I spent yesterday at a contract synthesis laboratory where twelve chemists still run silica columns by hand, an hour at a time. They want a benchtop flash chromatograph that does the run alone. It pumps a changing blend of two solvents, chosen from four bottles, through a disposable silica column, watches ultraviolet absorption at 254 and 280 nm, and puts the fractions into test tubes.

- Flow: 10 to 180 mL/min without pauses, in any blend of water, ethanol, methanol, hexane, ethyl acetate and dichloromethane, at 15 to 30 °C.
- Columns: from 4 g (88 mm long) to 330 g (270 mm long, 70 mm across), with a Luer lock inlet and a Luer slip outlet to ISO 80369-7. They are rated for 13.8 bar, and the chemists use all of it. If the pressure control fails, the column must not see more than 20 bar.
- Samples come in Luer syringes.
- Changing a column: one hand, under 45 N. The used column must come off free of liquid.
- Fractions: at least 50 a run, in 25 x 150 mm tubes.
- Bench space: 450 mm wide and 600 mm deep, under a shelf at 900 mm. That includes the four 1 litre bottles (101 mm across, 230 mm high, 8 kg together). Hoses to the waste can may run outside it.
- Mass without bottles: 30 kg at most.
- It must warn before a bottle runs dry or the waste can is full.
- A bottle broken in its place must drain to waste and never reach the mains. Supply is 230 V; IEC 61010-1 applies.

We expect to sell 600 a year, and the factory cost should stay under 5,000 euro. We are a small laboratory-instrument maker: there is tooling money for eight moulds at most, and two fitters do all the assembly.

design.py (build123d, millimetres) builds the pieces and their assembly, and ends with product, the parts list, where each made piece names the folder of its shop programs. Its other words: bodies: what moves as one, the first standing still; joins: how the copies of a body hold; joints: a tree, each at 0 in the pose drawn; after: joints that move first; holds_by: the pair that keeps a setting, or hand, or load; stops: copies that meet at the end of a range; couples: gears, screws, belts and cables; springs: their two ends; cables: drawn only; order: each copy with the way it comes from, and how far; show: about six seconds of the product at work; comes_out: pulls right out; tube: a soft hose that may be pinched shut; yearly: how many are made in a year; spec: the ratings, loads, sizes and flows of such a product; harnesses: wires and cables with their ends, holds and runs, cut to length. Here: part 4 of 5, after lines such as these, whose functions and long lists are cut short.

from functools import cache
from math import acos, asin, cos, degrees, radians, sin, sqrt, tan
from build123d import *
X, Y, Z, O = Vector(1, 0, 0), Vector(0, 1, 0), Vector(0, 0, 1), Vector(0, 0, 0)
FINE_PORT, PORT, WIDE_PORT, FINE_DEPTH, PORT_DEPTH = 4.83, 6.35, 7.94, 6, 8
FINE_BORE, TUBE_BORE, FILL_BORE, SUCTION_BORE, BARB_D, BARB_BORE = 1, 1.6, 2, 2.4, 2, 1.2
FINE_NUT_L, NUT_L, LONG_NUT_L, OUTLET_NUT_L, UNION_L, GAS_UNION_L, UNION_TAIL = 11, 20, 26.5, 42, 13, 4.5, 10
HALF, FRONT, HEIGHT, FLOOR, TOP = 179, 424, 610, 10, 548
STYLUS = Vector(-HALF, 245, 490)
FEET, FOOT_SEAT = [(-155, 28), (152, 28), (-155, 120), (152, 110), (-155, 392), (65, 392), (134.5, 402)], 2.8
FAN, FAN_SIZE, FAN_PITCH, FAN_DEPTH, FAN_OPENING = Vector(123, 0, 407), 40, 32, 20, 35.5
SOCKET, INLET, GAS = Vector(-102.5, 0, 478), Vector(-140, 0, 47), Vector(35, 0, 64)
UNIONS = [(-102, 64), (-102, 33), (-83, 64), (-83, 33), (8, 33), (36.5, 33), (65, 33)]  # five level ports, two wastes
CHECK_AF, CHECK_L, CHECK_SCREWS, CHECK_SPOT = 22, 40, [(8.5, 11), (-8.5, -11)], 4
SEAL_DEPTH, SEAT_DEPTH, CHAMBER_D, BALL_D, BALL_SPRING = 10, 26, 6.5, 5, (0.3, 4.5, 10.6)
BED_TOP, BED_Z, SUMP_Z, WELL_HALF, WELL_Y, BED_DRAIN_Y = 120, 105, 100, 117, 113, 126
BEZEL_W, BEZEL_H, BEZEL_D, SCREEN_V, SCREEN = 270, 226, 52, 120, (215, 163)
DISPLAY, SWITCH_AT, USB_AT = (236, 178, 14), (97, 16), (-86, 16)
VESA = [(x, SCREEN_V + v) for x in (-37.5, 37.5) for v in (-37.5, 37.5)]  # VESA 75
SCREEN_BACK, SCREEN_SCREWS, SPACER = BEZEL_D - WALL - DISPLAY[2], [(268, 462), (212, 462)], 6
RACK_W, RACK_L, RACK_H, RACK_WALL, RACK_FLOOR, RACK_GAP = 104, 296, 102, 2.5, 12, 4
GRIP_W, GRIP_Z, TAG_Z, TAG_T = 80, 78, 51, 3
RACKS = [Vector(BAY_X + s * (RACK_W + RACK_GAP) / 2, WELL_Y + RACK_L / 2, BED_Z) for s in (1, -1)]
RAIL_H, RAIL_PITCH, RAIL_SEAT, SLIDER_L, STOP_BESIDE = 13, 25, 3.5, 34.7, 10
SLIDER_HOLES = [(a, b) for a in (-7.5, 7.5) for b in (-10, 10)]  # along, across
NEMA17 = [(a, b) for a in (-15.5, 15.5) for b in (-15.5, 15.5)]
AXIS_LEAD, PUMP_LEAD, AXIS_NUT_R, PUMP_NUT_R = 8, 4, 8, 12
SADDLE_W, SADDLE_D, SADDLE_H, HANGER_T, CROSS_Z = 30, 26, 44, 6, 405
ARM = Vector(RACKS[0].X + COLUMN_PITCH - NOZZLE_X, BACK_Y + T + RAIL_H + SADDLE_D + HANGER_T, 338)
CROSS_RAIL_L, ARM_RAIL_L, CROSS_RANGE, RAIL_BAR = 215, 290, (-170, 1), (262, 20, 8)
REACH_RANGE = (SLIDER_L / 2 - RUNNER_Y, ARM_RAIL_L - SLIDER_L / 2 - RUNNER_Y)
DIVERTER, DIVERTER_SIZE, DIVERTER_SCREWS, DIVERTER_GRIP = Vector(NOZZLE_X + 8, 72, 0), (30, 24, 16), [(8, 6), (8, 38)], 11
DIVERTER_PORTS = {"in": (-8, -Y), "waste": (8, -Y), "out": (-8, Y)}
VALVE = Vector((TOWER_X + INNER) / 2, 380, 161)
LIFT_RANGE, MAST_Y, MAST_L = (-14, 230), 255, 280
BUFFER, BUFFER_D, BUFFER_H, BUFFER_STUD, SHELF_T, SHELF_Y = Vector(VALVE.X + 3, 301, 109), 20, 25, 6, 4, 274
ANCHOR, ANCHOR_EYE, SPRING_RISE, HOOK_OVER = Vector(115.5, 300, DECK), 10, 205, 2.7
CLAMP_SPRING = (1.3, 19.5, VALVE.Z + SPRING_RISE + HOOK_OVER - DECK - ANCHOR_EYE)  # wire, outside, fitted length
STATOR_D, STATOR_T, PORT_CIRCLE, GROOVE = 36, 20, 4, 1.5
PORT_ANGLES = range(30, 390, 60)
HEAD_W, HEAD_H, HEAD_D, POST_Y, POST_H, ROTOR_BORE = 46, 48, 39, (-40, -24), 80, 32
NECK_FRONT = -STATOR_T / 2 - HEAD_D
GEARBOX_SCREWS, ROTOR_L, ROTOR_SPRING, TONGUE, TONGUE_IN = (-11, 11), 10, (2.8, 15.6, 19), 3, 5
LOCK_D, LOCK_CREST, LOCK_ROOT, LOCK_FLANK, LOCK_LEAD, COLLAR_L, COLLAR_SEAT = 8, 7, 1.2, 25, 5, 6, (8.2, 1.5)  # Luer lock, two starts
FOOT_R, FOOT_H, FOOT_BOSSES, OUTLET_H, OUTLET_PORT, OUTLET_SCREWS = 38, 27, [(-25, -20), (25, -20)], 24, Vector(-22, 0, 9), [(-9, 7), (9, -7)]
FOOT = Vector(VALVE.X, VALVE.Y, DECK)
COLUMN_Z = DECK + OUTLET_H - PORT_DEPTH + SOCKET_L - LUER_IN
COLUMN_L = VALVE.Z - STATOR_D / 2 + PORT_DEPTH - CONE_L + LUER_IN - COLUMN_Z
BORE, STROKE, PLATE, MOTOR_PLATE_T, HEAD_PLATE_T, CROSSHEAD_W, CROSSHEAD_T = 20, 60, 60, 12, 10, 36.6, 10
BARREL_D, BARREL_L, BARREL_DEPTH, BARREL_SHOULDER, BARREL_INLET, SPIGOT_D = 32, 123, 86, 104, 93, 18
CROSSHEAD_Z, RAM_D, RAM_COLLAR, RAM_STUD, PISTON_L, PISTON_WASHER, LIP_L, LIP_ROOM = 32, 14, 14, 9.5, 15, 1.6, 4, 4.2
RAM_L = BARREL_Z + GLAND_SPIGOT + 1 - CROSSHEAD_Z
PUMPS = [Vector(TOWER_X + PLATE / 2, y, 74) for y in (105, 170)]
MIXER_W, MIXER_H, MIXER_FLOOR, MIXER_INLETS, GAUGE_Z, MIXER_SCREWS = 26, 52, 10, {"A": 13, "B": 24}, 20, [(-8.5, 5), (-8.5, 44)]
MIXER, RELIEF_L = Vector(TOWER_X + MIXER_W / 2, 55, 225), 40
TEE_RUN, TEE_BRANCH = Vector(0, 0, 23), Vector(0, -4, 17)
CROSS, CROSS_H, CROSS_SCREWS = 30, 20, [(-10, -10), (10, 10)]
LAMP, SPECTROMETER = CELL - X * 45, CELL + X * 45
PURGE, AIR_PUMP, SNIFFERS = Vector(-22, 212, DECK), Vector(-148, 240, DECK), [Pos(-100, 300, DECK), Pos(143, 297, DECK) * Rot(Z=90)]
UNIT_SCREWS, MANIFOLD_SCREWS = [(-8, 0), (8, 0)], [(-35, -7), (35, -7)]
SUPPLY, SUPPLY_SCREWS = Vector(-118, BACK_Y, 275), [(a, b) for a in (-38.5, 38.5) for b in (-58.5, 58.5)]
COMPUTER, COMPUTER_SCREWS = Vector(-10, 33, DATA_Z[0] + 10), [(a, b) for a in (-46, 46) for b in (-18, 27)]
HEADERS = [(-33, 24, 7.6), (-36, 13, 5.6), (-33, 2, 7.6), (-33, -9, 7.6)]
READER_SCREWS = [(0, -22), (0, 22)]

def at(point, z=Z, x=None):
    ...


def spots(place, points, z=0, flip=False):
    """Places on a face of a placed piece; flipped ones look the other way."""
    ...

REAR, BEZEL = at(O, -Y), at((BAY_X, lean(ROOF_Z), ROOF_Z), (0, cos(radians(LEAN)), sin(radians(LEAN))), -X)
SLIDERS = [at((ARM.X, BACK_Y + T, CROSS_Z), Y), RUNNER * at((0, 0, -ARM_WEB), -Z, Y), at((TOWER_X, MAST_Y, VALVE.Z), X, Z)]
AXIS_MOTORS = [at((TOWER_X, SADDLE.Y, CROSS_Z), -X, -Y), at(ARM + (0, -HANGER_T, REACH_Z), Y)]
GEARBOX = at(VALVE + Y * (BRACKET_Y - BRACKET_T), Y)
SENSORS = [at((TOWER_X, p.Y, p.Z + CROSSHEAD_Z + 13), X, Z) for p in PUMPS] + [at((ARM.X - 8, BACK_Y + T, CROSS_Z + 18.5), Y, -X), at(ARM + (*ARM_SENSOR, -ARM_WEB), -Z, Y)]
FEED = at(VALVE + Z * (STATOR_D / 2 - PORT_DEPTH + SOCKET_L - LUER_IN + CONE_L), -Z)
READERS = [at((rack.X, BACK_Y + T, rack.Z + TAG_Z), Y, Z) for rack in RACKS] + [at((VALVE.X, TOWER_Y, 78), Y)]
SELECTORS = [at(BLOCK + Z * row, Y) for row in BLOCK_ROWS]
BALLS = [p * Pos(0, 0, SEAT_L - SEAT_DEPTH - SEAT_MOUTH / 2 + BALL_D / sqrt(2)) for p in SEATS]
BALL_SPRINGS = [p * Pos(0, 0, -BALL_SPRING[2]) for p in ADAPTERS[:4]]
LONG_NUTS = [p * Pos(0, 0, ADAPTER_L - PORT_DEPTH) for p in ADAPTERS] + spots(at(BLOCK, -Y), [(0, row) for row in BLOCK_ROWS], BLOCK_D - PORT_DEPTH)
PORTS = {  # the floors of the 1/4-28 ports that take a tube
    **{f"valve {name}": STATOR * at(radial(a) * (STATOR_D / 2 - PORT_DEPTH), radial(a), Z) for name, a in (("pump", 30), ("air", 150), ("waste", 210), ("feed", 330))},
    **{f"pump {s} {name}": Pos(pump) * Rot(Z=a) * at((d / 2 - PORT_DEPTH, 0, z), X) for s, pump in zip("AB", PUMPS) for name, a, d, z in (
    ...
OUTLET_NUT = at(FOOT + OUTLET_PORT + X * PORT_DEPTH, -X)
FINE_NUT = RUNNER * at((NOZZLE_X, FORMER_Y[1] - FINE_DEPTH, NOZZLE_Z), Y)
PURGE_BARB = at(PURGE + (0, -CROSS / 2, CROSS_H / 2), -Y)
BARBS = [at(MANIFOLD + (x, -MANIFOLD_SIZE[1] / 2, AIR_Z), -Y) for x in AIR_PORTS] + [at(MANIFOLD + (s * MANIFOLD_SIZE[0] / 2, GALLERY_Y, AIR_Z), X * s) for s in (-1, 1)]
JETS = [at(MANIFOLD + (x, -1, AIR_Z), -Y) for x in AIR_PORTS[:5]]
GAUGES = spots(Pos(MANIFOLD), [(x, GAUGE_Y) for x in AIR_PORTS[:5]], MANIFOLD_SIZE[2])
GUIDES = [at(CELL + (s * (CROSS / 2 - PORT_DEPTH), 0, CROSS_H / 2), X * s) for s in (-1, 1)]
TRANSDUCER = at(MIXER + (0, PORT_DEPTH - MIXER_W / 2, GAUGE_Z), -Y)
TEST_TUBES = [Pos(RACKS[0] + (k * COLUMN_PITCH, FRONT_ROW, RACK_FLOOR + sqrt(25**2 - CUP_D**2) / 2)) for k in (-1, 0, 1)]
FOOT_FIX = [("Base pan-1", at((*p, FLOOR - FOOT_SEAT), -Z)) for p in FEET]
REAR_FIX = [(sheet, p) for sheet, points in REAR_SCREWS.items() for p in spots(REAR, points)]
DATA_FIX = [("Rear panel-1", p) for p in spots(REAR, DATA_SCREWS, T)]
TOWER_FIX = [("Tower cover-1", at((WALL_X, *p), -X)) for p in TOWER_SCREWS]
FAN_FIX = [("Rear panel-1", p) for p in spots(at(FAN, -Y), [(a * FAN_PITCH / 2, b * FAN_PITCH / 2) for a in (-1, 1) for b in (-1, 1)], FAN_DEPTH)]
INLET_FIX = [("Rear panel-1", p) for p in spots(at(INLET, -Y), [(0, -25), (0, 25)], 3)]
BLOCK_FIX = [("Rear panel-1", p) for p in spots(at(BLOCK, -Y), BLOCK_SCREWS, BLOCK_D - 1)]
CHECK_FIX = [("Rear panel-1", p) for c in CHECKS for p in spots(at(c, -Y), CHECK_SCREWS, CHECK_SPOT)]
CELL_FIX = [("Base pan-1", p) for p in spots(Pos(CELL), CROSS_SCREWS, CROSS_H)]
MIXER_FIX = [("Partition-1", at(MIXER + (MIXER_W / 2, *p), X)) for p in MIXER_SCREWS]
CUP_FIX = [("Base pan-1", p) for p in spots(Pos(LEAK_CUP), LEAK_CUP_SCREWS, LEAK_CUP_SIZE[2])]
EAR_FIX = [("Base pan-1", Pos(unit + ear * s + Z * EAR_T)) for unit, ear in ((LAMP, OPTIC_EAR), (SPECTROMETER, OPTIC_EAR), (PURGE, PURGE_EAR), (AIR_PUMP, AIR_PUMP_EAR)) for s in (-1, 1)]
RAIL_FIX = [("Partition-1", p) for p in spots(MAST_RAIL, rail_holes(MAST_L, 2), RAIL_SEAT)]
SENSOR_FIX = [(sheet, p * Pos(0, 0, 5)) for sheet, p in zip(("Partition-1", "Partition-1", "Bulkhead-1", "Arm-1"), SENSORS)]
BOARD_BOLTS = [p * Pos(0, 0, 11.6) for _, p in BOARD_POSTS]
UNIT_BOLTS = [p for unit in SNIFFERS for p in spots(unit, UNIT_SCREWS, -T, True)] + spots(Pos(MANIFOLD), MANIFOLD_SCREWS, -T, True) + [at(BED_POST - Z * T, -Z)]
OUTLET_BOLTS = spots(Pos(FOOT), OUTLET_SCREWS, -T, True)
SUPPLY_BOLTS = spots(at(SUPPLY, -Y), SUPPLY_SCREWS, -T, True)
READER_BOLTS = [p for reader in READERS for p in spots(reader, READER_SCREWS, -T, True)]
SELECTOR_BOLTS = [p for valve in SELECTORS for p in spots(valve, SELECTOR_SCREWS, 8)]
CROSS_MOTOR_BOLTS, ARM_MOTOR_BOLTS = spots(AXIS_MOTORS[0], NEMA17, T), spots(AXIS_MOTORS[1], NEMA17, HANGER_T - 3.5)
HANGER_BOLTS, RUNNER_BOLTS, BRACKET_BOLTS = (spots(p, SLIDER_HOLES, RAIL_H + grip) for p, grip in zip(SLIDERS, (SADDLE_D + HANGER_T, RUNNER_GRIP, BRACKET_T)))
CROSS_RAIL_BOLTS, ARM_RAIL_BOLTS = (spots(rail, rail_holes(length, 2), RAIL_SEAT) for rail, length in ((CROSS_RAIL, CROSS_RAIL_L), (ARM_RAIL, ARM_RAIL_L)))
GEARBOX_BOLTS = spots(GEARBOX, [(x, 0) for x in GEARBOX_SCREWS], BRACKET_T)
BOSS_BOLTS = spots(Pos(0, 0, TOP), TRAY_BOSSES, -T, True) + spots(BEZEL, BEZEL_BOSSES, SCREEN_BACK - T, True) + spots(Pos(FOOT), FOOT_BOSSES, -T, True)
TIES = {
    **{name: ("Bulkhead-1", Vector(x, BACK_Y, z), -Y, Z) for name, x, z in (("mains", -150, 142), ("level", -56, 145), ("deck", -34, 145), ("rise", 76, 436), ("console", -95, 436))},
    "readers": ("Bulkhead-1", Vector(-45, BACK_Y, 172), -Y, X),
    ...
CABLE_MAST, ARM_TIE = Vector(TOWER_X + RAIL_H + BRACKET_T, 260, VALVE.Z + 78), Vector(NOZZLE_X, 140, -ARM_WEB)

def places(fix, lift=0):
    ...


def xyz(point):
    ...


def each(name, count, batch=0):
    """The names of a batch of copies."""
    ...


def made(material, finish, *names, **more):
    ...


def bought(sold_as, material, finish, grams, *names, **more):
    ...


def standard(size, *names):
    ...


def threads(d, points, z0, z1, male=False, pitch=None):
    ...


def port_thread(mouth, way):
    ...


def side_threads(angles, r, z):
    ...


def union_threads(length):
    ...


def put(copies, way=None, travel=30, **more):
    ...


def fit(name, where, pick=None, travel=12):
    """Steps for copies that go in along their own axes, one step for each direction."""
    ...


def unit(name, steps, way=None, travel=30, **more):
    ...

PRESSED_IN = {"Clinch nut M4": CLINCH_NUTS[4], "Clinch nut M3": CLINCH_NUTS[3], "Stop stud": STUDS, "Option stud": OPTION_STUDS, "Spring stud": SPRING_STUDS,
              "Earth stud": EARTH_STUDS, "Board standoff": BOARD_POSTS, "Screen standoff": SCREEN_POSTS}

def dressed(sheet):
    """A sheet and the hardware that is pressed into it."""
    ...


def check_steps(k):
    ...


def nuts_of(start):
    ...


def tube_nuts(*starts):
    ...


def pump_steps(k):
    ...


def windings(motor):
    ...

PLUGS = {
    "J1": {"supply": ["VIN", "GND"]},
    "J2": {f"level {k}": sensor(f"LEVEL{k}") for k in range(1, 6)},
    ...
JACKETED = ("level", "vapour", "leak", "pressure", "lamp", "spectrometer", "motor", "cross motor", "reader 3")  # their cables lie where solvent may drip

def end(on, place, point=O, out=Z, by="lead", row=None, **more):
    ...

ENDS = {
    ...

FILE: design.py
    **{f"selector {s}": end(f"Selector valve-{k}", p, Z * 40) for k, (s, p) in enumerate(zip("AB", SELECTORS), 1)},
    **{f"motor {s}": end(f"Pump motor-{k}", Pos(p), (28.2, 0, -46), X) for k, (s, p) in enumerate(zip("AB", PUMPS), 1)},
    **{name: end(on, SENSORS[k], (12, 0, 5), X, "JST GH 3") for name, on, k in (("home A", "Home sensor-1", 0), ("home B", "Home sensor-2", 1), ("arm home", "Side home sensor-2", 3))},
    **{f"reader {k}": end(on, p, O, -Z, "JST GH 4") for k, (on, p) in enumerate(zip(("Rack reader-1", "Rack reader-2", "Column reader-1"), READERS), 1)},
    "cross home": end("Side home sensor-1", SENSORS[2], (-8, 4, 5), Y, "JST GH 3"),
    "diverter": end("Diverter valve-1", Pos(ARM + DIVERTER), (14, 20, 8), X), "purge": end("Purge valve-1", Pos(PURGE), (0, 13, 40), Y),
    "air pump": end("Air pump-1", Pos(AIR_PUMP), (15, 5, 20), X), "vapour": end("Vapour sensor-1", SNIFFERS[0], (0, -16, 5), -Y), "leak": end("Vapour sensor-2", SNIFFERS[1], (0, -16, 5), -Y),
    "lamp": end("UV lamp-1", Pos(LAMP), (-12, -21, 14), -Y), "spectrometer": end("Spectrometer-1", Pos(SPECTROMETER), (-12, -10, 24)),
    "valve motor": end("Valve motor-1", GEARBOX, (0, -14, -50), -Y), "cross motor": end("Cross motor-1", AXIS_MOTORS[0], (0, -21.15, -26), -Y),
    "arm motor": end("Arm motor-1", AXIS_MOTORS[1], (8, -21.15, -26), -Y), "pressure": end("Pressure sensor-1", TRANSDUCER, (0, 8, 29), Y),
    "fan": end("Fan frame-1", at(FAN, -Y), (-8, -8, 0), -Z), "socket": end("Detector socket-1", at(SOCKET, -Y), Z * -14, -Z, "solder", pitch=4),
    "switch": end("Standby switch-1", BEZEL, (*SWITCH_AT, BEZEL_D - 14), -Z, "solder", pitch=7),
    "computer": end("Computer-1", Pos(COMPUTER), HEADERS[0], Z, "JST PH 4"),
    "computer video": end("Computer-1", Pos(COMPUTER), HEADERS[1], Z, "DF13 2x10"), "computer USB": end("Computer-1", Pos(COMPUTER), HEADERS[2], Z, "JST PH 5"),
    "screen": end("Touch screen-1", BEZEL, (80, SCREEN_V - 30, SCREEN_BACK), -Z, "DF13 2x10"), "USB": end("USB socket-1", BEZEL, (*USB_AT, BEZEL_D - 20), -Z),
    "computer touch": end("Computer-1", Pos(COMPUTER), HEADERS[3], Z, "JST GH 4"),
    "touch": end("Touch screen-1", BEZEL, (80, SCREEN_V - 10, SCREEN_BACK), -Z, "JST GH 4"), "screen power": end("Touch screen-1", BEZEL, (80, SCREEN_V - 44, SCREEN_BACK), -Z, "JST PH 2"),
    **{name: end(f"Tube nut-{k}", p, Z * NUT_L, by="fitting") for k, (name, p) in enumerate(PORTS.items(), 1)},
    **{name: end(f"Long tube nut-{k}", p, Z * LONG_NUT_L, by="fitting") for k, (name, p) in enumerate(zip(
        ("check A out", "check B out", "pump A out", "pump B out", "check A in", "check B in", "mixer out", "block A", "block B"), LONG_NUTS), 1)},
    **{f"union {k}": end(f"Bulkhead union-{k}", p, Z * -18, -Z, "fitting") for k, p in enumerate(spots(REAR, UNIONS[:5]), 1)},
    **{f"barb {k}": end(f"Air barb-{k}", p, Z * 9, by="fitting") for k, p in enumerate(BARBS, 1)},
    "gas": end("Gas union-1", at(GAS, -Y), Z * -18, -Z, "fitting"), "air out": end("Air pump-1", Pos(AIR_PUMP), (-7, -23, 36), -Y, "fitting"),
    "nozzle": end("Fine tube nut-1", FINE_NUT, Z * FINE_NUT_L, by="fitting"), "column out": end("Outlet nut-1", OUTLET_NUT, Z * OUTLET_NUT_L, by="fitting"),
    "purge in": end("Purge barb-1", PURGE_BARB, Z * 10, by="fitting"),
}
HOLDS = {
    **{name: {"tie": sheet, "at": xyz(point + normal * 4.8), "along": xyz(way)} for name, (sheet, point, normal, way) in TIES.items()},
    **{name: {"tie": piece, "at": xyz(point), "along": xyz(way)} for name, piece, point, way in (
        ("mast", "Carriage bracket-1", CABLE_MAST + X * 4.5, Z), ("neck", "Neck-1", VALVE + (0, NECK_FRONT - 15, HEAD_H / 2 + 4), Y),
        ("hanger", "Hanger-1", Vector(ARM.X, ARM.Y + 4.2, CROSS_Z), Z), ("web", "Arm-1", ARM + ARM_TIE - Z * 1.4, Y))},
    **{name: {"at": list(point), "along": xyz(way)} for name, point, way in (  # loose breakouts
        ("gauges", (-98, 112, 78), Y), ("valves", (-36, 62, 95), Z), ("low window", (106, 33, 160), X), ("high window", (104, 28, 345), X),
        ("shelf", (-100, 56, 470), Z), ("elbow", (ARM.X, ARM.Y + 6, 372), Z), ("pair", (168, 24, 331), Y),
        ("sleeve A", (-18, -61, 52), X), ("sleeve B", (-18, -62, 40), X))},
}


def hose(a, b, material="PFA", d=3.2, bore=TUBE_BORE):
    return {"kind": f"black {material} hose of {bore} bore", "d": d, "from": a, "to": b}


def colour(net):
    winding = {"A1": "blue", "A2": "red", "B1": "green", "B2": "black"}.get(net.split("_")[-1], "white")
    return {"+24V": "red", "VIN": "red", "+12V": "yellow", "+5V": "orange", "GND": "black"}.get(net.split("_")[0], winding)


def amps(net, device):
    return 1.5 if net[-3:] in windings("") else {"supply": 5, "screen power": 0.7}.get(device, 0.35)


def leads(ref):
    """The single wires and the jacketed cables from one of the controller's plugs."""
    wires, cables, first = [], [], 0
    for device, nets in PLUGS[ref].items():
        cores = [[net, str(first + k), str(k), colour(net), amps(net, device)] for k, net in enumerate(nets, 1)]
        first += len(nets)
        if device.startswith(JACKETED):
            cables.append({"kind": f"{len(nets)}x0.14 cable", "d": {3: 3.5, 4: 3.9}[len(nets)], "from": ref, "to": device, "cores": cores})
        else:
            wires += [[net, f"{ref}.{a}", f"{device}.{b}", {5: "AWG18 ", 1.5: "AWG24 flex "}.get(load, "AWG26 flex ") + shade, load] for net, a, b, shade, load in cores]
    return wires, cables


def harness(name, runs, cables=(), wires=()):
    stops = [stop for run in runs for stop in (run["via"] if isinstance(run, dict) else run) if isinstance(stop, str)]
    plugs = [leads(ref) for ref in PLUGS if ref in stops]
    return {"name": name, "after": "@screen", "ends": {s: ENDS[s] for s in stops if s in ENDS}, "holds": {s: HOLDS[s] for s in stops if s in HOLDS}, "runs": runs,
            "wires": [*wires, *[w for single, _ in plugs for w in single]], "cables": [*cables, *[c for _, jacketed in plugs for c in jacketed]]}

def tube(*run, **kind):
    return harness(f"Tube, {run[0]} to {run[-1]}", [list(run)], [hose(run[0], run[-1], **kind)])


def suction(s, *way):
    """From the inlet block to a check valve; a sleeve keeps the first bend from kinking."""
    start, sleeve, stop = f"block {s}", f"sleeve {s}", f"check {s} in"
    return harness(f"Tube, {start} to {stop}", [{"via": [start, 40, sleeve], "cover": "clear sleeve"}, [sleeve, *way, stop]], [hose(start, stop, bore=SUCTION_BORE)])


HARNESSES = [
    harness("Mains", [["inlet", 125, "mains", 53, "supply mains"], ["inlet earth", 55, "stud", 140, "mains"], ["mains", 115, "panel stud"]], wires=[
        ["L", "inlet.1", "supply mains.1", "0.75 mm2 brown", 2], ["N", "inlet.2", "supply mains.2", "0.75 mm2 blue", 2],
        *[["PE", "stud.1", far, "0.75 mm2 green-yellow"] for far in ("inlet earth.1", "supply mains.3", "panel stud.1")]]),
    harness("Supply", [["J1", 95, "supply"]]),
    harness("Level sensors", [["J2", 95, "level", 115, "gauges"], *[["gauges", 55, f"level {k}"] for k in range(1, 6)]]),
    harness("Wet deck", [["J3", 90, "deck", 55, "valves", 115, "floor", 105, [-48, 160, 38], "wet"], ["J4", 100, "deck"], ["valves", 50, "selector A"], ["valves", 75, "selector B"],
                         ["wet", 85, "purge"], ["wet", 100, "air pump"], ["wet", 100, "vapour"], ["wet", 70, "lamp"], ["wet", 160, [0, 243, 50], "spectrometer"]]),
    harness("Rack readers", [["J5", 75, "reader 1"], ["J5", 115, "readers", 75, "reader 2"]]),
    harness("Pumps", [["J6", 105, "low window", 185, "pump 1", 75, "pump 2", 112, "pump 3", 115, "reader 3"], ["J7", 80, "low window"], ["pump 1", 65, "motor A"], ["pump 2", 60, "motor B"],
                      ["low window", 55, "home 1", 60, "home 2", 55, "home B"], ["home 1", 45, "home A"], ["pump 3", 68, "leak"]]),
    harness("Tower", [["J8", 70, "high window", 85, "trunk", 85, "loop", 265, [105, 220, 395], "mast", 100, [134, 280, 197], "neck"], ["J8", 160, [88, 28, 405], "fan"], ["high window", 100, "cross motor"],
                      ["high window", 100, "pressure"], ["mixer out", 65, "trunk"], ["purge out", 155, [90, 208, 45], "sill", 150, "riser", 122, "loop"], ["tee run", 70, "waste", 180, [70, 185, 42], [90, 206, 50], "sill"],
                      ["mast", 80, "valve motor"], ["neck", 150, [167, 335, 190], [176, 355, 155], "valve pump"], ["neck", 150, [104, 333, 188], [97, 350, 155], "valve air"], ["neck", 95, [102, 350, 195], "valve waste"]],
            [hose("mixer out", "valve pump"), hose("purge out", "valve air"), hose("valve waste", "tee run")]),
    harness("Collector", [["J9", 126, "rise", 102, "swing", 290, [70, 230, 490], "hanger", 34, "elbow", 58, "diverter in"], ["elbow", 57, "diverter waste"], ["elbow", 110, [70, 170, 350], "diverter"],
                          ["rise", 60, [72, 71, 452], "cross home"], ["elbow", 100, "arm motor"], ["elbow", 90, [75, 172, 336], "arm home"],
                          ["cell out", 395, [40, 150, 22], [80, 60, 45], "climb", 100, "outlet", 150, "rise"], ["waste union", 200, [50, 45, 70], "climb"]],
            [hose("cell out", "diverter in"), hose("diverter waste", "waste union")]),
    harness("Console", [["J10", 153, "console", 40, "shelf", 185, [-135, 100, 455], "roof 1", 62, "roof 2"], ["shelf", 70, "computer"], ["shelf", 69, "computer video"], ["shelf", 75, "computer USB"],
                        ["shelf", 45, "socket"], ["roof 2", 110, "switch"], ["roof 2", 145, "screen"], ["roof 2", 255, "USB"], ["shelf", 80, "computer touch"], ["roof 2", 160, "touch"], ["roof 2", 135, "screen power"]],
            [{"kind": "LVDS display cable", "d": 4, "from": "computer video", "to": "screen", "amps": 0.7}, {"kind": "USB cable", "d": 3, "from": "computer USB", "to": "USB", "amps": 0.5},
             {"kind": "USB cable", "d": 3, "from": "computer touch", "to": "touch", "amps": 0.1}]),
    suction("A", 237, [16, -42, 48], [68, -35, 84], [110, -20, 132]), suction("B", 263, [33, -43, 54], [86, -35, 93], [136, -20, 141]),
    # These two fill the pumps and bear their pressure as well
    harness("Tubes, check valves to pumps", [["check A out", 90, [137, -13, 321], [166, 0, 339], "pair", 77, "pump A in"], ["check B out", 60, [166, 0, 329], "pair", 139, [165, 110, 305], "pump B in"]],
            [hose(f"check {s} out", f"pump {s} in", "ETFE", bore=FILL_BORE) for s in "AB"]),
    *[tube(f"pump {s} out", 232, xyz(p + (24, 10, 306)), xyz(p + (38, 18, 240)), xyz(p + (35, 33, 160)), f"pump {s} gland in") for s, p in zip("AB", PUMPS)],
    tube("pump A gland out", 70, [153, 66, 220], "mixer A"), tube("pump B gland out", 140, [163, 118, 205], [160, 72, 243], "mixer B"),
    tube("pump A weep", 206, [158, 150, 150], [160, 200, 50], "cup A", bore=SUCTION_BORE), tube("pump B weep", 180, [153, 204, 150], [138, 208, 65], "cup B", bore=SUCTION_BORE),
    tube("relief", 145, [90, 38, 120], "tee branch"), tube("valve feed", 260, [192, 376, 230], [168, 378, 300], "feed"),
    tube("column out", 115, "cell in"), tube("diverter out", 55, [40, 232, 335], "web", 200, [40, 416, 312], "nozzle", d=1.6, bore=FINE_BORE),
    # Soft hose on barbs carries only air
    *[tube(*run, material="PU") for run in (("air out", 80, "barb 7"), ("barb 8", 44, "purge in"), ("gas", 175, "barb 6"), ("union 1", 130, "barb 1"),
                                           ("union 2", 115, "barb 2"), ("union 3", 130, "barb 3"), ("union 4", 115, "barb 4"), ("union 5", 155, "barb 5"))],
]

CENTRE, BLACK, GREY, CREAM, STEEL = [(0, 0)], "#3a3840 paint", "#dedee2 plastic", "#e8dcbc plastic", "stainless steel"
RAIL, AXIS_MOTOR = "profile rail and carriage miniature 12, standard, {} long, 2.84 kN", "lead screw stepper motor 17 x 34, Tr8 x 8, {} long"
PUMP_MOTOR, VALVE_MOTOR = "lead screw stepper motor 23 x 56, Tr10 x 4, 95 long, 1.2 N m, 1.5 A", "planetary geared stepper motor 11, 1:27, 1 N m, with index sensor"
INLET_UNIT, FAN_UNIT = "IEC appliance inlet C14, 10 A, with fuse T 2 A, screwed, 4.8 mm tabs", "axial fan 40 x 40 x 20, 24 V 2 W, 15 m3/h"
SWITCH_UNIT, COMPUTER_UNIT = "rectangular rocker switch 21 x 15, cut-out 19.2 x 13, 1-pole, 6 A, 4 N", "single-board computer 24 V 8 W with RJ45, DE-9 and USB-A"
SUPPLY_UNIT = "cased mains supply 230 V to 24 V 150 W, with terminal cover"  # its vents and cover are left undrawn
NUT_THREAD = threads(PORT, CENTRE, 2.5, 9, True)
ROCKER = BEZEL * Pos(*SWITCH_AT, BEZEL_D + 1)
CARRIAGE = ["Mast slider-1", "Carriage bracket-1", "Spring stud-1", "Anchor nut-1", "Valve motor-1", "Neck-1", "Valve head-1", "Flanged bush-1", "Stator-1",
            "Cartridge holder-1", "Luer socket-2", "Luer cone-1", "Lock collar-1", "Luer washer-2", "Luer washer-3", *nuts_of("valve"), *each("Bracket screw", 4),
            *each("Gearbox screw", 2), *each("Neck screw", 4), *each("Holder screw", 2), *each("Stator screw", 3)]
DRAIN_HOSES, EARTH_STACK = ["Top drain hose-1", "Bed drain hose-1"], ("Toothed washer", "Earth nut", "Earth lock nut")
GROMMETS = ["Large grommet-1", *each("Middle grommet", 2), "Small grommet-1"]
ROTOR = ["Valve motor shaft-1", "Valve shaft-1", "Rotor spring-1", "Rotor-1"]
FEED_END = ["Feed cone-1", "Lock collar-2", *nuts_of("feed")]
GRIP = RACKS[1] + (0, RACK_L / 2 + 8, GRIP_Z)

product = {
    "name": "Benchtop flash chromatograph",
    "yearly": 600,
    "pieces": {
        **made("steel DC01", BLACK, "Base pan", "Partition", "Bulkhead", "Mains wall", "Fan duct", "Bay roof", "Top deck", "Rear panel", "Service cover", "Data plate", "Bay side", "Tower side", "Tower cover", "Tower lid"),
        **made("steel DC01", "zinc steel", "Screen bracket", "Carriage bracket"),
        **made("steel DC01", "#dedee2 paint", "Arm cap"),
        **made("mild steel S235", BLACK, "Rail bar"),
        **made("structural steel S355", BLACK, "Buffer shelf"),
        **made("PP", GREY, "Bottle tray", "Rack bed", "Column foot"),
        **made("ABS V0", "#c9cad0 plastic", "Bezel"),
        **made("PP", "#e3d9a8 plastic", "Rack", "Rack floor"),
        **made("PP", "black plastic", "Drain spout", "Leak cup"),
        **made("PEEK", CREAM, "Inlet block", "Flow cell", "Ball seat"),
        **made("PEEK", CREAM, "Mixer", threads=threads(10, CENTRE, MIXER_H, MIXER_H - 8.3)),
        **made("PEEK", CREAM, "Outlet block", threads=threads(PORT, CENTRE, OUTLET_H, OUTLET_H - 6.5)),
        **made("PEEK", CREAM, "Piston", threads=threads(6, CENTRE, 0, RAM_STUD)),
        **made("PEEK", "black plastic", "Stator", threads=side_threads(PORT_ANGLES, STATOR_D / 2, 0)),
        **made("PTFE", "white plastic", "Rotor"),
        **made("acetal (POM)", "black plastic", "Cartridge holder", "Stylus holder", "Stylus"),
        **made("aluminium 6061-T6", "aluminium", "Motor plate", "Head plate", "Air manifold", "Saddle", "Runner", "Bed post"),
        **made("aluminium 6061-T6", "black anodised aluminium", "Hanger", "Neck", "Valve head"),
        **made("aluminium 6063-T6", "black anodised aluminium", "Arm"),
        **made("brass C360", "brass", "Crosshead", threads=threads(16, CENTRE, 0, CROSSHEAD_T)),
        **made("brass C360", "brass", "Weep plate"),
        **made("stainless steel 303", STEEL, "Tie rod", "Valve shaft"),
        **made("stainless steel 316", STEEL, "Ram", threads=threads(16, CENTRE, 0, CROSSHEAD_T - 2, True) + threads(6, CENTRE, RAM_L + 1.5, RAM_L + RAM_STUD, True)),
        **made("stainless steel 316", STEEL, "Drop former", "Nozzle", "Lock collar", "Feed cone", "Gland", "Cell spacer"),
        **made("stainless steel 316", STEEL, "Barrel", threads=threads(10, CENTRE, BARREL_L, BARREL_L - 8.3)),
        **made("stainless steel 316", STEEL, "Check body", threads=[t for s in (-1, 1) for t in threads(10, CENTRE, s * CHECK_L / 2, s * (CHECK_L / 2 - 8.3))]),
        **made("stainless steel 316", STEEL, "Adapter", threads=threads(10, CENTRE, 1.5, 9.5, True)),
        **made("stainless steel 316", STEEL, "Luer socket", "Luer cone", threads=threads(PORT, CENTRE, 1.8, 7.5, True)),
        **made("stainless steel 304", STEEL, "Ball spring", "Rotor spring"),
        **made("spring steel", "zinc steel", "Clamp spring"),
        **made("FR4", "green plastic", "Controller"),

        **bought("screw-on instrument foot 20 x 10 with steel washer, 9 kg", "rubber", "black rubber", 4, "Rubber foot"),
        **{name: entry for trim, length in (("Large grommet", 318), ("Middle grommet", 158), ("Small grommet", 90), ("Edge trim", 256)) for name, entry in
           bought(f"grommet strip for 1.2 sheet, {length} long", "LDPE", "white plastic", length / 100, trim, flexible=True).items()},
        **bought("stepless hose clamp 10 x 5", "stainless steel 304", STEEL, 0.6, "Hose clamp"),  # its ear is left undrawn
        **bought("snap-in pocket handle 100 x 36", "PA6", "black plastic", 18, "Pocket handle"),
        **bought("elbow hose barb M10x1, hose 6.4", "PP", "white plastic", 5, "Drain elbow", threads=threads(10, CENTRE, 0, 8, True)),  # a taper thread, drawn straight; only the bed's is sealed with PTFE tape
        **bought("clear solvent hose 6.4 x 9.5, FEP liner in soft PVC", "FEP", "clear", 35, "Top drain hose", "Bed drain hose", tube=9.5, flexible=True),
        **bought("10.4 inch touch screen module 12 V 8 W, LVDS and USB, VESA 75, 1 N", "glass", "#56608f plastic", 650, "Touch screen", threads=threads(4, VESA, 0, 8)),
        **bought(SWITCH_UNIT, "pa66", "black plastic", 3, "Standby switch"),
        **bought(SWITCH_UNIT, "pa66", "#c0281e plastic", 1, "Rocker"),
        **bought("snap-in USB-A panel socket with lead", "steel", STEEL, 8, "USB socket"),
        **bought(SUPPLY_UNIT, "PBT", "black plastic", 15, "Supply terminals"),
        **bought(SUPPLY_UNIT, "aluminium", "aluminium", 480, "Power supply", threads=threads(3, SUPPLY_SCREWS, 0, 2)),
        **bought(COMPUTER_UNIT, "FR4", "green plastic", 90, "Computer"),
        **bought(COMPUTER_UNIT, "steel", STEEL, 20, "Computer ports"),
        **bought(FAN_UNIT, "PBT", "black plastic", 14, "Fan frame", "Fan rotor"),
        **bought(INLET_UNIT, "pa6", "black plastic", 18, "Mains inlet"),
        **bought(INLET_UNIT, "pa6", "#d8d4c4 plastic", 4, "Fuse drawer"),
        **bought("mini-DIN 8 panel socket with ring nut", "brass", "nickel", 8, "Detector socket", threads=threads(14, CENTRE, 0, -10, True, 1)),
        **bought("mini-DIN 8 panel socket with ring nut", "brass", "nickel", 3, "Socket ring", threads=threads(14, CENTRE, 0, 3, pitch=1)),
        **bought("potted RFID reader 13.56 MHz, I2C, 5 V 0.3 W", "epoxy", "black plastic", 40, "Rack reader", threads=threads(3, READER_SCREWS, 0, 5.6)),
        **bought("potted RFID reader 13.56 MHz, I2C, 5 V 0.3 W, grey", "epoxy", "#c9cad0 plastic", 40, "Column reader", threads=threads(3, READER_SCREWS, 0, 5.6)),
        **bought("inductive sensor 8 x 11 x 24, top sensing, range 2.5 mm, NPN, 5 V", "PBT", "black plastic", 5, "Home sensor"),
        **bought("inductive sensor 8 x 11 x 24, side sensing, range 2.5 mm, NPN, 5 V", "PBT", "black plastic", 5, "Side home sensor"),
        **bought("solvent vapour sensor module 5 V 0.3 W", "PBT", "grey plastic", 12, "Vapour sensor", threads=threads(3, UNIT_SCREWS, 0, 5.6)),
        **bought("3-way PTFE solenoid valve, manifold mount with seals, 24 V 3 W", "PTFE", "white plastic", 60, "Selector valve"),
        **bought("3-way PTFE solenoid valve 1/4-28, 16 wide, 6 bar, 24 V 3 W", "PTFE", "white plastic", 65, "Diverter valve",
                 threads=[port_thread(way * DIVERTER_SIZE[1] / 2 + (x, 0, DIVERTER_SIZE[2] / 2), -way) for x, way in DIVERTER_PORTS.values()]),
        **bought("in-line relief valve 1/4-28, opens at 17 bar", "PEEK", CREAM, 8, "Relief valve", threads=NUT_THREAD + [port_thread(Z * RELIEF_L, -Z)]),
        **bought("crossed-blade static mixer element 6.3 x 31.5", "stainless steel 316", STEEL, 1.5, "Mixing element"),
        **bought("2-way PTFE solenoid valve 1/4-28 with check valve, 24 V 3 W", "PTFE", "white plastic", 110, "Purge valve", threads=side_threads((0, 270), CROSS / 2, CROSS_H / 2)),
        # Both washers are drawn as sold; the fitting's thread then squeezes them by 15%
        **bought("PTFE sealing washer 6.5 x 8.8 x 1", "PTFE", "white plastic", 0.1, "Adapter washer"),
        **bought("PTFE sealing washer 2 x 5.3 x 0.5", "PTFE", "white plastic", 0.1, "Luer washer"),
        **bought("ceramic valve ball 5", "alumina", "white plastic", 0.3, "Check ball"),
        **bought("flangeless tube nut 5/16-24 with ferrule", "PEEK", CREAM, 2, "Long tube nut", threads=threads(WIDE_PORT, CENTRE, 2.5, 16, True)),
        **bought("flangeless tube nut 1/4-28 with ferrule", "PEEK", CREAM, 1, "Tube nut", threads=NUT_THREAD),
        **bought("extra-long flangeless tube nut 1/4-28 with ferrule", "PEEK", CREAM, 2, "Outlet nut", threads=NUT_THREAD),
        **bought("clamping nut 1/4-28 with ferrule, for 3.15 rod", "PEEK", "black plastic", 1, "Guide nut", threads=NUT_THREAD),
        **bought("flangeless tube nut 10-32 with ferrule", "PEEK", CREAM, 0.3, "Fine tube nut", threads=threads(FINE_PORT, CENTRE, 1.6, 7, True)),
        **bought("hexagon plug 1/4-28", "PP", "white plastic", 0.5, "Gas plug", threads=NUT_THREAD),
        **bought("bulkhead union 1/4-28 to barb", "PEEK", "black plastic", 2, "Bulkhead union", threads=union_threads(UNION_L)),
        **bought("bulkhead union 1/4-28, ported at both ends", "PEEK", "black plastic", 2, "Waste union", threads=union_threads(UNION_L) + [port_thread(Z * -UNION_TAIL, Z)]),
        **bought("male run tee 1/4-28", "PEEK", CREAM, 5, "Waste tee", threads=NUT_THREAD + [port_thread(TEE_RUN + Z * PORT_DEPTH, -Z), port_thread(TEE_BRANCH - Y * PORT_DEPTH, Y)]),
        **bought("hose barb 1/4-28, hose 1.6", "PP", "white plastic", 0.5, "Purge barb", threads=threads(PORT, CENTRE, -5.5, 1, True)),
        **bought("short bulkhead union 1/4-28 to barb", "PP", "white plastic", 1, "Gas union", threads=union_threads(GAS_UNION_L)),
        **bought("knurled ring nut M10x1", "PP", "black plastic", 0.4, "Union ring", "Gas union ring", threads=threads(10, CENTRE, 0, 4)),
        **bought(PUMP_MOTOR, "steel", "black paint", 700, "Pump motor"),
        **bought(PUMP_MOTOR, "stainless steel 304", STEEL, 60, "Pump lead screw", threads=threads(10, CENTRE, 3, 95, True, 2)),
        **bought("flanged lead nut Tr10 x 4, two starts", "bronze", "bronze", 40, "Pump nut", threads=threads(10, CENTRE, 0, 20, pitch=2)),
        **{name: {"bought": size, "material": "rubber FFKM", "finish": "black rubber"} for name, size in (("Gland O-ring", "ORING 16.5x2"), ("Wiper ring", "ORING 14x2"))},
        **bought("spring-energised PTFE lip seal 14 x 20 x 4", "PTFE", "grey plastic", 1, "Piston seal", "Ram seal"),
        **bought("large washer ISO 7093, 6.4 x 18 x 1.6", "stainless steel 316", STEEL, 3, "Piston washer"),
        **bought("anchor post for extension springs, M4", "stainless steel 303", STEEL, 3, "Spring anchor", threads=threads(4, CENTRE, 0, -6, True)),
        **bought("stop buffer 20 x 25, 80 Shore A, on a steel base with M5 stud", "rubber PU", "black rubber", 14, "Carriage buffer", threads=threads(5, CENTRE, 0, -BUFFER_STUD, True)),
        **bought("flush pressure transducer 1/4-28, 0 to 25 bar, 5 V", "stainless steel 316", STEEL, 30, "Pressure sensor", threads=NUT_THREAD),
        **bought("clad quartz rod 3.15 x 27, polished ends", "quartz glass", "clear", 0.5, "Light guide"),
        **bought("xenon flash lamp module 24 V 2 W", "aluminium", "aluminium", 110, "UV lamp"),
        **bought("diode-array spectrometer 200 to 360 nm, UART, 5 V 1 W", "aluminium", "black paint", 70, "Spectrometer"),
        **bought("brushless diaphragm air pump 24 V 4 W, 1.4 bar", "PA6", "black plastic", 150, "Air pump"),
        **bought("hose barb M5 with seal, hose 1.6", "stainless steel 303", STEEL, 2, "Air barb", threads=threads(5, CENTRE, 0, -4, True)),
        **bought("orifice insert M3, bore 0.1", "stainless steel 303", STEEL, 0.2, "Bleed jet", threads=threads(3, CENTRE, 0, -4, True)),
        **bought("pressure transducer M5 with seal, 0 to 0.1 bar, overload 2 bar, 5 V", "stainless steel 316", STEEL, 9, "Level sensor", threads=threads(5, CENTRE, 0, -4, True)),
        **{name: entry for axis, length in (("Mast", MAST_L), ("Cross", CROSS_RAIL_L), ("Arm", ARM_RAIL_L)) for name, entry in {
            **bought(RAIL.format(length), "bearing steel", "ground steel", round(0.65 * length), f"{axis} rail"),
            **bought(RAIL.format(length), "bearing steel", "ground steel", 34, f"{axis} slider", threads=threads(3, SLIDER_HOLES, RAIL_H, RAIL_H - 3.5))}.items()},
        **{name: entry for axis, length in (("Cross", 220), ("Arm", 280)) for name, entry in {
            **bought(AXIS_MOTOR.format(length), "steel", "black paint", 230, f"{axis} motor", threads=threads(3, NEMA17, 0, -4.5)),
            **bought(AXIS_MOTOR.format(length), "stainless steel 304", STEEL, length // 3, f"{axis} lead screw", threads=threads(8, CENTRE, 3, length, True, 2))}.items()},
        **bought("flanged lead nut Tr8 x 8", "brass", "brass", 14, "Axis nut", threads=threads(8, CENTRE, -10, 5, pitch=2)),
        **bought(VALVE_MOTOR, "steel", "black paint", 210, "Valve motor", threads=threads(3, [(x, 0) for x in GEARBOX_SCREWS], 0, -6)),
        **bought(VALVE_MOTOR, "steel", STEEL, 5, "Valve motor shaft"),
        **bought("flanged plain bush 8 x 10 x 7.5, flange 15, plastic", "acetal", "grey plastic", 1, "Flanged bush"),
        **bought("flash column, 4 g silica, Luer lock inlet, Luer slip outlet", "PP", "white plastic", 12, "Column"),
        **bought("test tube 25 x 150", "glass", "clear", 30, "Test tube", prop=True),
        **bought("RFID disc tag 13.56 MHz, 30 x 3, hole 4.2", "PA6", "black plastic", 3, "Rack tag"),
        **bought("toothed lock washer DIN 6798 A 4.3", "stainless steel 304", STEEL, 0.2, "Toothed washer", "Bonding washer"),

        # Screws in the pumps, the valve and the collector go in with medium thread locker.
        **standard("CLINCH M4", "Clinch nut M4"), **standard("CLINCH M3", "Clinch nut M3"), **standard("ISO4032 M4", "Earth nut"),
        **standard("ISO10511 M4", "Earth lock nut", "Anchor nut", "Tag nut"), **standard("ISO7045 M4x6", "Foot screw"), **standard("ISO7045 M4x12", "Tag screw"),
        **standard("STUD M4x12", "Stop stud"), **standard("STUD M4x25", "Spring stud"), **standard("STUD M4x15", "Earth stud"),  # their ribbed flush heads are left undrawn
        **standard("STANDOFF M3x10", "Board standoff"), **standard("STANDOFF M4x6", "Screen standoff"),
        "Option stud": {"bought": "STUD M4x8", "finish": BLACK}, **standard("ISO7380 M4x8", "Pump mounting screw"),
        **standard("ISO7045 M4x8", "Rear screw", "Cover screw", "Data plate screw", "Side screw", "Tower screw", "Bed screw", "Screen screw", "Display screw"),
        **standard("ISO7045 M3x6", "Inlet screw", "Board screw", "Deck screw", "Unit screw", "Reader screw"), **standard("ISO7045 M3x8", "Outlet block screw", "Stylus holder screw"),
        **standard("ISO7045 M3x3", "Supply screw"), **standard("ISO7045 M3x20", "Block screw"), **standard("ISO7045 M3x25", "Fan screw"),
        **standard("TAPPING 2.9x9.5", "Boss screw"), **standard("ISO4762 M3x10", "Cross rail screw", "Drop former screw"), **standard("ISO4762 M3x14", "Selector screw"),
        **standard("ISO4762 M3x5", "Cross motor screw"), **standard("ISO4762 M3x6", "Rail screw", "Arm motor screw", "Bracket screw"),
        **standard("ISO4762 M3x8", "Arm rail screw", "Sensor screw", "Gearbox screw", "Axis nut screw"),
        **standard("ISO4762 M3x12", "Pump nut screw", "Arm end screw"), **standard("ISO4762 M3x16", "Barrel screw", "Diverter screw"),
        **standard("ISO4762 M3x20", "Check screw"), **standard("ISO4762 M3x25", "Cell screw"),
        **standard("ISO4762 M3x30", "Runner screw", "Stator screw", "Mixer screw"), **standard("ISO4762 M3x35", "Hanger screw", "Gland screw", "Cup screw"), **standard("ISO4762 M4x6", "End stop screw"),
        **standard("ISO4762 M4x12", "Pump motor screw", "Neck screw", "Holder screw"), **standard("ISO4762 M5x16", "Rod screw"),
    },
    "bodies": {
        "frame": ["Base pan-1"],
        "carriage": CARRIAGE, "rotor": ROTOR, "feed": FEED_END,
        "arm": ["Cross slider-1", "Saddle-1", "Axis nut-1", "Hanger-1", "Arm-1", "Arm cap-1", "Arm rail-1", "Arm motor-1", "Side home sensor-2", "Sensor screw-4", *each("Axis nut screw", 2),
                *each("Hanger screw", 4), *each("Arm end screw", 4), *each("Arm motor screw", 4), *each("Arm rail screw", len(ARM_RAIL_BOLTS)), *each("End stop screw", 2),
                "Diverter valve-1", *each("Diverter screw", 2), *nuts_of("diverter")],
        "runner": ["Arm slider-1", "Runner-1", "Axis nut-2", "Nozzle-1", "Drop former-1", "Fine tube nut-1", *each("Drop former screw", 2), *each("Axis nut screw", 2, 1), *each("Runner screw", 4)],
        "cross screw": ["Cross lead screw-1"], "arm screw": ["Arm lead screw-1"],
        **{f"ram {s}": [f"{name}-{k + 1}" for name in ("Crosshead", "Ram", "Piston", "Piston washer", "Piston seal", "Pump nut")] + each("Pump nut screw", 2, k) for k, s in enumerate("AB")},
        **{f"screw {s}": [f"Pump lead screw-{k + 1}"] for k, s in enumerate("AB")},
        **{f"ball {k}": [f"Check ball-{k}"] for k in (1, 2, 3, 4)},
        "rack 1": ["Rack-1", "Rack floor-1", "Rack tag-1", "Tag screw-1", "Tag nut-1", "Test tube-2", "Test tube-3"],
        "rack 2": ["Rack-2", "Rack floor-2", "Rack tag-2", "Tag screw-2", "Tag nut-2"],
        "tube": ["Test tube-1"], "column": ["Column-1"], "fan": ["Fan rotor-1"], "rocker": ["Rocker-1"],
    },
    "joins": [
        *[[f"{name}-{k + 1}", sheet, "press"] for name, fix in PRESSED_IN.items() for k, (sheet, _) in enumerate(fix)],
        ["Partition-1", "Base pan-1", "weld"], ["Bulkhead-1", "Partition-1", "weld"], ["Bay roof-1", "Partition-1", "weld"], ["Bay roof-1", "Bulkhead-1", "weld"],  # spot welds on the flanges
        ["Bulkhead-1", "Base pan-1", "weld"], ["Rail bar-1", "Bulkhead-1", "weld"], ["Tower lid-1", "Tower cover-1", "weld"],  # TIG stitches, as under the partition's cheek
        ["Mains wall-1", "Base pan-1", "weld"], ["Mains wall-1", "Bulkhead-1", "weld"], ["Fan duct-1", "Partition-1", "weld"], ["Buffer shelf-1", "Tower cover-1", "weld"],
        ["Lock collar-1", "Luer cone-1", "weld"], ["Lock collar-2", "Feed cone-1", "weld"], ["Nozzle-1", "Drop former-1", "weld"],  # laser
        *[[f"Ball seat-{k}", body, "press"] for k, body in enumerate(each("Check body", 2) + each("Barrel", 2), 1)], ["Mixing element-1", "Mixer-1", "press"],
        *[[f"{seal}-{k}", f"{seat}-{k}", "press"] for k in (1, 2) for seal, seat in (("Piston seal", "Piston"), ("Ram seal", "Gland"))],
        *[[f"Light guide-{k}", f"Guide nut-{k}", "crimp"] for k in (1, 2)],  # the nut swages its ferrule onto the rod
        *[[f"Rack-{k}", f"Rack floor-{k}", "weld"] for k in (1, 2)], ["Drain spout-1", "Bottle tray-1", "weld"],  # hot plate
        ["Drain elbow-1", "Drain spout-1", "weld"],  # a hot-gas bead round the hexagon, as this joint lies above the mains inlet
        *[[name, "Partition-1", "clamp"] for name in GROMMETS], ["Edge trim-1", "Bulkhead-1", "clamp"],
        *[[drain, f"{name}-{k}", "clamp"] for k, drain in enumerate(DRAIN_HOSES, 1) for name in ("Drain elbow", "Hose clamp")],
        ["Computer ports-1", "Computer-1", "solder"], ["Flanged bush-1", "Valve head-1", "press"],
        ["Standby switch-1", "Bezel-1", "snap"], ["USB socket-1", "Bezel-1", "snap"], ["Pocket handle-1", "Bay side-1", "snap"],
        ["Stylus-1", "Stylus holder-1", "rests"], ["Test tube-2", "Rack floor-1", "rests"], ["Test tube-3", "Rack floor-1", "rests"],
    ],
    "joints": [
        # With no column the carriage sinks 3 further, onto its buffer
        {"name": "lift", "type": "slide", "on": "frame", "moves": "carriage", "at": xyz(SLIDERS[2].position), "axis": [0, 0, 1], "range": [0, LIFT_RANGE[1]]},
        {"name": "inject", "type": "hinge", "on": "carriage", "moves": "rotor", "at": xyz(VALVE), "axis": [0, 1, 0]},
        {"name": "cross", "type": "slide", "on": "frame", "moves": "arm", "at": xyz(SLIDERS[0].position), "axis": [1, 0, 0], "range": list(CROSS_RANGE)},
        {"name": "cross drive", "type": "hinge", "on": "frame", "moves": "cross screw", "at": xyz(AXIS_MOTORS[0].position), "axis": [-1, 0, 0], "range": [360 * v / AXIS_LEAD for v in CROSS_RANGE]},
        {"name": "reach", "type": "slide", "on": "arm", "moves": "runner", "at": xyz(SLIDERS[1].position), "axis": [0, 1, 0], "range": list(REACH_RANGE)},
        {"name": "reach drive", "type": "hinge", "on": "arm", "moves": "arm screw", "at": xyz(AXIS_MOTORS[1].position), "axis": [0, -1, 0], "range": [360 * v / AXIS_LEAD for v in REACH_RANGE]},
        *[joint for s, pump in zip("AB", PUMPS) for joint in (
            {"name": f"stroke {s}", "type": "slide", "on": "frame", "moves": f"ram {s}", "at": xyz(pump + Z * CROSSHEAD_Z), "axis": [0, 0, 1], "range": [0, STROKE]},
            {"name": f"pump {s}", "type": "hinge", "on": "frame", "moves": f"screw {s}", "at": xyz(pump), "axis": [0, 0, -1], "range": [0, 360 * STROKE / PUMP_LEAD]})],
        # The flow lifts a ball until its spring balances it; only the closed coils would stop it, further up
        *[{"name": f"check {k}", "type": "slide", "on": "frame", "moves": f"ball {k}", "at": xyz(p.position), "axis": [0, 0, 1], "range": [0, 1.5], "holds_by": "load"} for k, p in enumerate(BALLS, 1)],
        # A rack only lies in its lane, and can be lifted out too
        *[{"name": f"rack {k}", "type": "slide", "on": "frame", "moves": f"rack {k}", "at": xyz(p), "axis": [0, 1, 0], "range": [0, FRONT - WELL_Y + 4], "comes_out": True} for k, p in enumerate(RACKS, 1)],
        {"name": "tube", "type": "slide", "on": "rack 1", "moves": "tube", "at": xyz(TEST_TUBES[0].position), "axis": [0, 0, 1], "range": [0, 100], "comes_out": True},
        {"name": "column", "type": "screw", "on": "carriage", "moves": "column", "at": [FOOT.X, FOOT.Y, COLUMN_Z + COLUMN_L], "axis": [0, 0, -1], "pitch": LOCK_LEAD,
         "range": [0, 450], "after": {"lift": 30}, "comes_out": True},
        {"name": "feed", "type": "screw", "on": "carriage", "moves": "feed", "at": xyz(FEED.position), "axis": [0, 0, 1], "pitch": LOCK_LEAD, "range": [0, 200], "comes_out": True},
        {"name": "fan", "type": "hinge", "on": "frame", "moves": "fan", "at": xyz(FAN), "axis": [0, 1, 0]},
        {"name": "standby", "type": "hinge", "on": "frame", "moves": "rocker", "at": xyz(ROCKER.position), "axis": xyz(Plane(BEZEL).y_dir), "range": [0, 20], "holds_by": ["Rocker-1", "Standby switch-1"]},
    ],
    "stops": [
        *[{"joint": "cross", "at": end, "between": ["Cross slider-1", f"Stop stud-{k}"]} for k, end in enumerate(CROSS_RANGE, 1)],
        {"joint": "lift", "at": 0, "between": ["Column-1", "Luer socket-1"]}, {"joint": "lift", "at": LIFT_RANGE[1], "between": ["Mast slider-1", "Stop stud-4"]},
        *[{"joint": "reach", "at": end, "between": ["Arm slider-1", stop]} for end, stop in zip(REACH_RANGE, ("Hanger-1", "End stop screw-1"))],
        *[{"joint": f"stroke {s}", "at": end, "between": [f"{a}-{k}", f"{b}-{k}"]} for k, s in enumerate("AB", 1) for end, a, b in ((0, "Pump nut", "Motor plate"), (STROKE, "Ram", "Weep plate"))],
        *[{"joint": f"rack {k}", "at": 0, "between": [f"Rack floor-{k}", "Rack bed-1"]} for k in (1, 2)],
        {"joint": "column", "at": 0, "between": ["Column-1", "Luer cone-1"]}, {"joint": "feed", "at": 0, "between": ["Feed cone-1", "Luer socket-2"]},
    ],
    "couples": [
        {"follows": "cross", "drive": "cross drive", "ratio": AXIS_LEAD / 360, "starts": 4, "between": ["Axis nut-1", "Cross lead screw-1"]},
        {"follows": "reach", "drive": "reach drive", "ratio": AXIS_LEAD / 360, "starts": 4, "between": ["Axis nut-2", "Arm lead screw-1"]},
        *[{"follows": f"stroke {s}", "drive": f"pump {s}", "ratio": PUMP_LEAD / 360, "starts": 2, "between": [f"Pump nut-{k}", f"Pump lead screw-{k}"]} for k, s in enumerate("AB", 1)],
    ],
    "springs": [
        {"copy": "Clamp spring-1", "from": ["frame", xyz(ANCHOR + Z * ANCHOR_EYE)], "to": ["carriage", xyz(ANCHOR + Z * (ANCHOR_EYE + CLAMP_SPRING[2]))]},
        *[{"copy": f"Ball spring-{k}", "from": ["frame", xyz(p.position + Z * BALL_SPRING[2])], "to": [f"ball {k}", xyz(p.position)]} for k, p in enumerate(BALL_SPRINGS, 1)],
    ],
    "cables": [{"d": 3, "finish": "black rubber", "through": [["frame", xyz(STYLUS + p), way] for p, way in (
        ((-7, 5, 108), [-1, 0, 1]), ((-28, 5, 20), [0, 0, -1]), ((-19, 5, -75), [1, 0, 0]), ((-7, 5, 0), [0, 0, 1]))]}],  # the stylus's tether
    "harnesses": HARNESSES,
    "order": [
        # The chassis is welded and coated before anything is screwed to it.
        *dressed("Base pan-1"), *unit("partition", [*dressed("Partition-1"), put("Fan duct-1", X)], Z),
        *unit("bay", [*dressed("Bulkhead-1"), put("Rail bar-1", -Y, 20), put("Bay roof-1", Y)], path=[[0, 0, 4], [-20, 0, 0], [0, 0, 550]]),
        put("Mains wall-1", path=[[0, 0, 20], [25, 0, 0], [0, -90, 0]]),
        put(each("Rubber foot", len(FEET)), -Z), *fit("Foot screw", places(FOOT_FIX)), *[put(f"{name}-1", Z) for name in EARTH_STACK],
        put(GROMMETS, X, 10), put("Edge trim-1", Z),  # each strip is pressed on along its window's edge
        put(["Cross rail-1", "Cross slider-1"], Y), put(each("Cross rail screw", len(CROSS_RAIL_BOLTS)), Y, 12, aside={"Cross slider-1": [-9.5, 0, 0]}),
        put(["Mast rail-1", "Mast slider-1"], X), put(each("Rail screw", len(RAIL_FIX)), X, 12, aside={"Mast slider-1": [0, 0, 8]}),
        *fit("Home sensor", SENSORS[:2]), *fit("Side home sensor", SENSORS[2:3]), *fit("Sensor screw", places(SENSOR_FIX), range(3)),
        *unit("saddle", [put("Saddle-1"), put("Axis nut-1", X), put(each("Axis nut screw", 2), X)], Z, 150),
        put(["Cross motor-1", "Cross lead screw-1"], X, 230), *fit("Cross motor screw", CROSS_MOTOR_BOLTS, travel=6),
        put(["Power supply-1", "Supply terminals-1"], -Y), *fit("Supply screw", SUPPLY_BOLTS), put(each("Rack reader", 2), Y), *fit("Reader screw", READER_BOLTS, range(4)),
        put("Controller-1", -Y), *fit("Board screw", BOARD_BOLTS, range(6)),
        put("Spring anchor-1", Z), *pump_steps(0), *pump_steps(1),
        *unit("mixer", [put("Mixer-1"), put("Mixing element-1", Z, 50), *[put(f"{name}-7", Z) for name in ("Adapter washer", "Adapter", "Long tube nut")],
                        *fit("Pressure sensor", [TRANSDUCER]), put("Relief valve-1", -Z), *tube_nuts("mixer", "relief")], X), *fit("Mixer screw", places(MIXER_FIX), travel=35),
        *unit("leak cup", [put("Leak cup-1"), *tube_nuts("cup")], Z), *fit("Cup screw", places(CUP_FIX), travel=40),
        # Both rods are pushed against the spacer while their nuts are tightened.
        *unit("flow cell", [put("Flow cell-1"), put("Cell spacer-1", Y), *fit("Guide nut", GUIDES), *fit("Light guide", GUIDES, travel=30), *tube_nuts("cell")], Z), *fit("Cell screw", places(CELL_FIX), travel=30),
        *unit("manifold", [put("Air manifold-1"), *fit("Bleed jet", JETS, travel=20), *fit("Air barb", BARBS), *fit("Level sensor", GAUGES)], Z),
        put("UV lamp-1", -X, 10), put("Spectrometer-1", path=[[6, 0, 0], [0, 0, 40], [0, 180, 0]]), put(["Air pump-1", *each("Vapour sensor", 2), "Bed post-1"], Z),
        *unit("purge", [put("Purge valve-1"), put("Purge barb-1", -Y), *tube_nuts("purge")], Z, 60),
        *fit("Deck screw", UNIT_BOLTS), *fit("Unit screw", places(EAR_FIX), travel=60),
        *unit("carriage", dressed("Carriage bracket-1"), X, 80), *fit("Bracket screw", BRACKET_BOLTS), put("Anchor nut-1", Y),
        put(["Valve motor-1", "Valve motor shaft-1"], path=[[0, -14, 0], [80, 0, 0]]), *fit("Gearbox screw", GEARBOX_BOLTS), put("Neck-1", Y), put(each("Neck screw", 2), -Y, 14), put("Clamp spring-1", Y, 60),

        *unit("rear panel", [
            *dressed("Rear panel-1"), *[put(f"{name}-2", Y) for name in EARTH_STACK], put(["Fan frame-1", "Fan rotor-1"], -Y), *fit("Fan screw", places(FAN_FIX), travel=30),
            put(["Mains inlet-1", "Fuse drawer-1"], -Y, 40), *fit("Inlet screw", places(INLET_FIX)),
            put(["Detector socket-1", "Gas union-1", *each("Bulkhead union", 5), *each("Waste union", 2)], -Y), put(["Socket ring-1", "Gas union ring-1", *each("Union ring", len(UNIONS))], Y), put("Gas plug-1", -Y),
            put("Waste tee-1", Y), *tube_nuts("waste", "tee"),
            *unit("inlet block", [put("Inlet block-1"), *fit("Selector valve", SELECTORS), *fit("Selector screw", SELECTOR_BOLTS), *fit("Long tube nut", LONG_NUTS, (7, 8))], -Y, 50),
            *fit("Block screw", places(BLOCK_FIX), travel=25),
            *[step for k in (0, 1) for step in unit(f"check valve {k + 1}", [
                put(f"Check body-{k + 1}"), *check_steps(k), *[put(f"{name}-{k + 5}", -Z) for name in ("Adapter washer", "Adapter", "Long tube nut")]], -Y)],
            *fit("Check screw", places(CHECK_FIX), travel=30)], -Y, 60), *fit("Rear screw", places(REAR_FIX), range(2, 6)),
        *unit("computer", [*dressed("Data plate-1"), put(["Computer-1", "Computer ports-1"], Y, 70), *fit("Board screw", BOARD_BOLTS, range(6, 10))], -Y, 80),
        put(each("Bonding washer", 2), -Y), *fit("Data plate screw", places(DATA_FIX)),
        *unit("top", [*dressed("Top deck-1"), *unit("tray", [put("Bottle tray-1"), put("Drain spout-1", -Z), put("Drain elbow-1", -Y)], Z, 50), *fit("Boss screw", BOSS_BOLTS, range(4))], Z, 70),
        *fit("Rear screw", places(REAR_FIX), (0, 1)),
        *unit("tower", [*dressed("Tower cover-1"), put("Tower lid-1", Z), put("Buffer shelf-1", -Y, 45), put("Column reader-1", Y), *fit("Reader screw", READER_BOLTS, (4, 5)),
                        put("Carriage buffer-1", Z)], path=[[0, 75, 0]]),
        *fit("Tower screw", places(TOWER_FIX)),
        *unit("lower mount", [put("Outlet block-1"), put("Luer washer-1", Z), put("Luer socket-1", Z), put("Column foot-1", Z, 45)], path=[[0, 0, 3], [0, 110, 0]]),
        *fit("Outlet block screw", OUTLET_BOLTS), *fit("Boss screw", BOSS_BOLTS, (8, 9)), put("Outlet nut-1", -X, 40),  # its head is reached from the wet deck
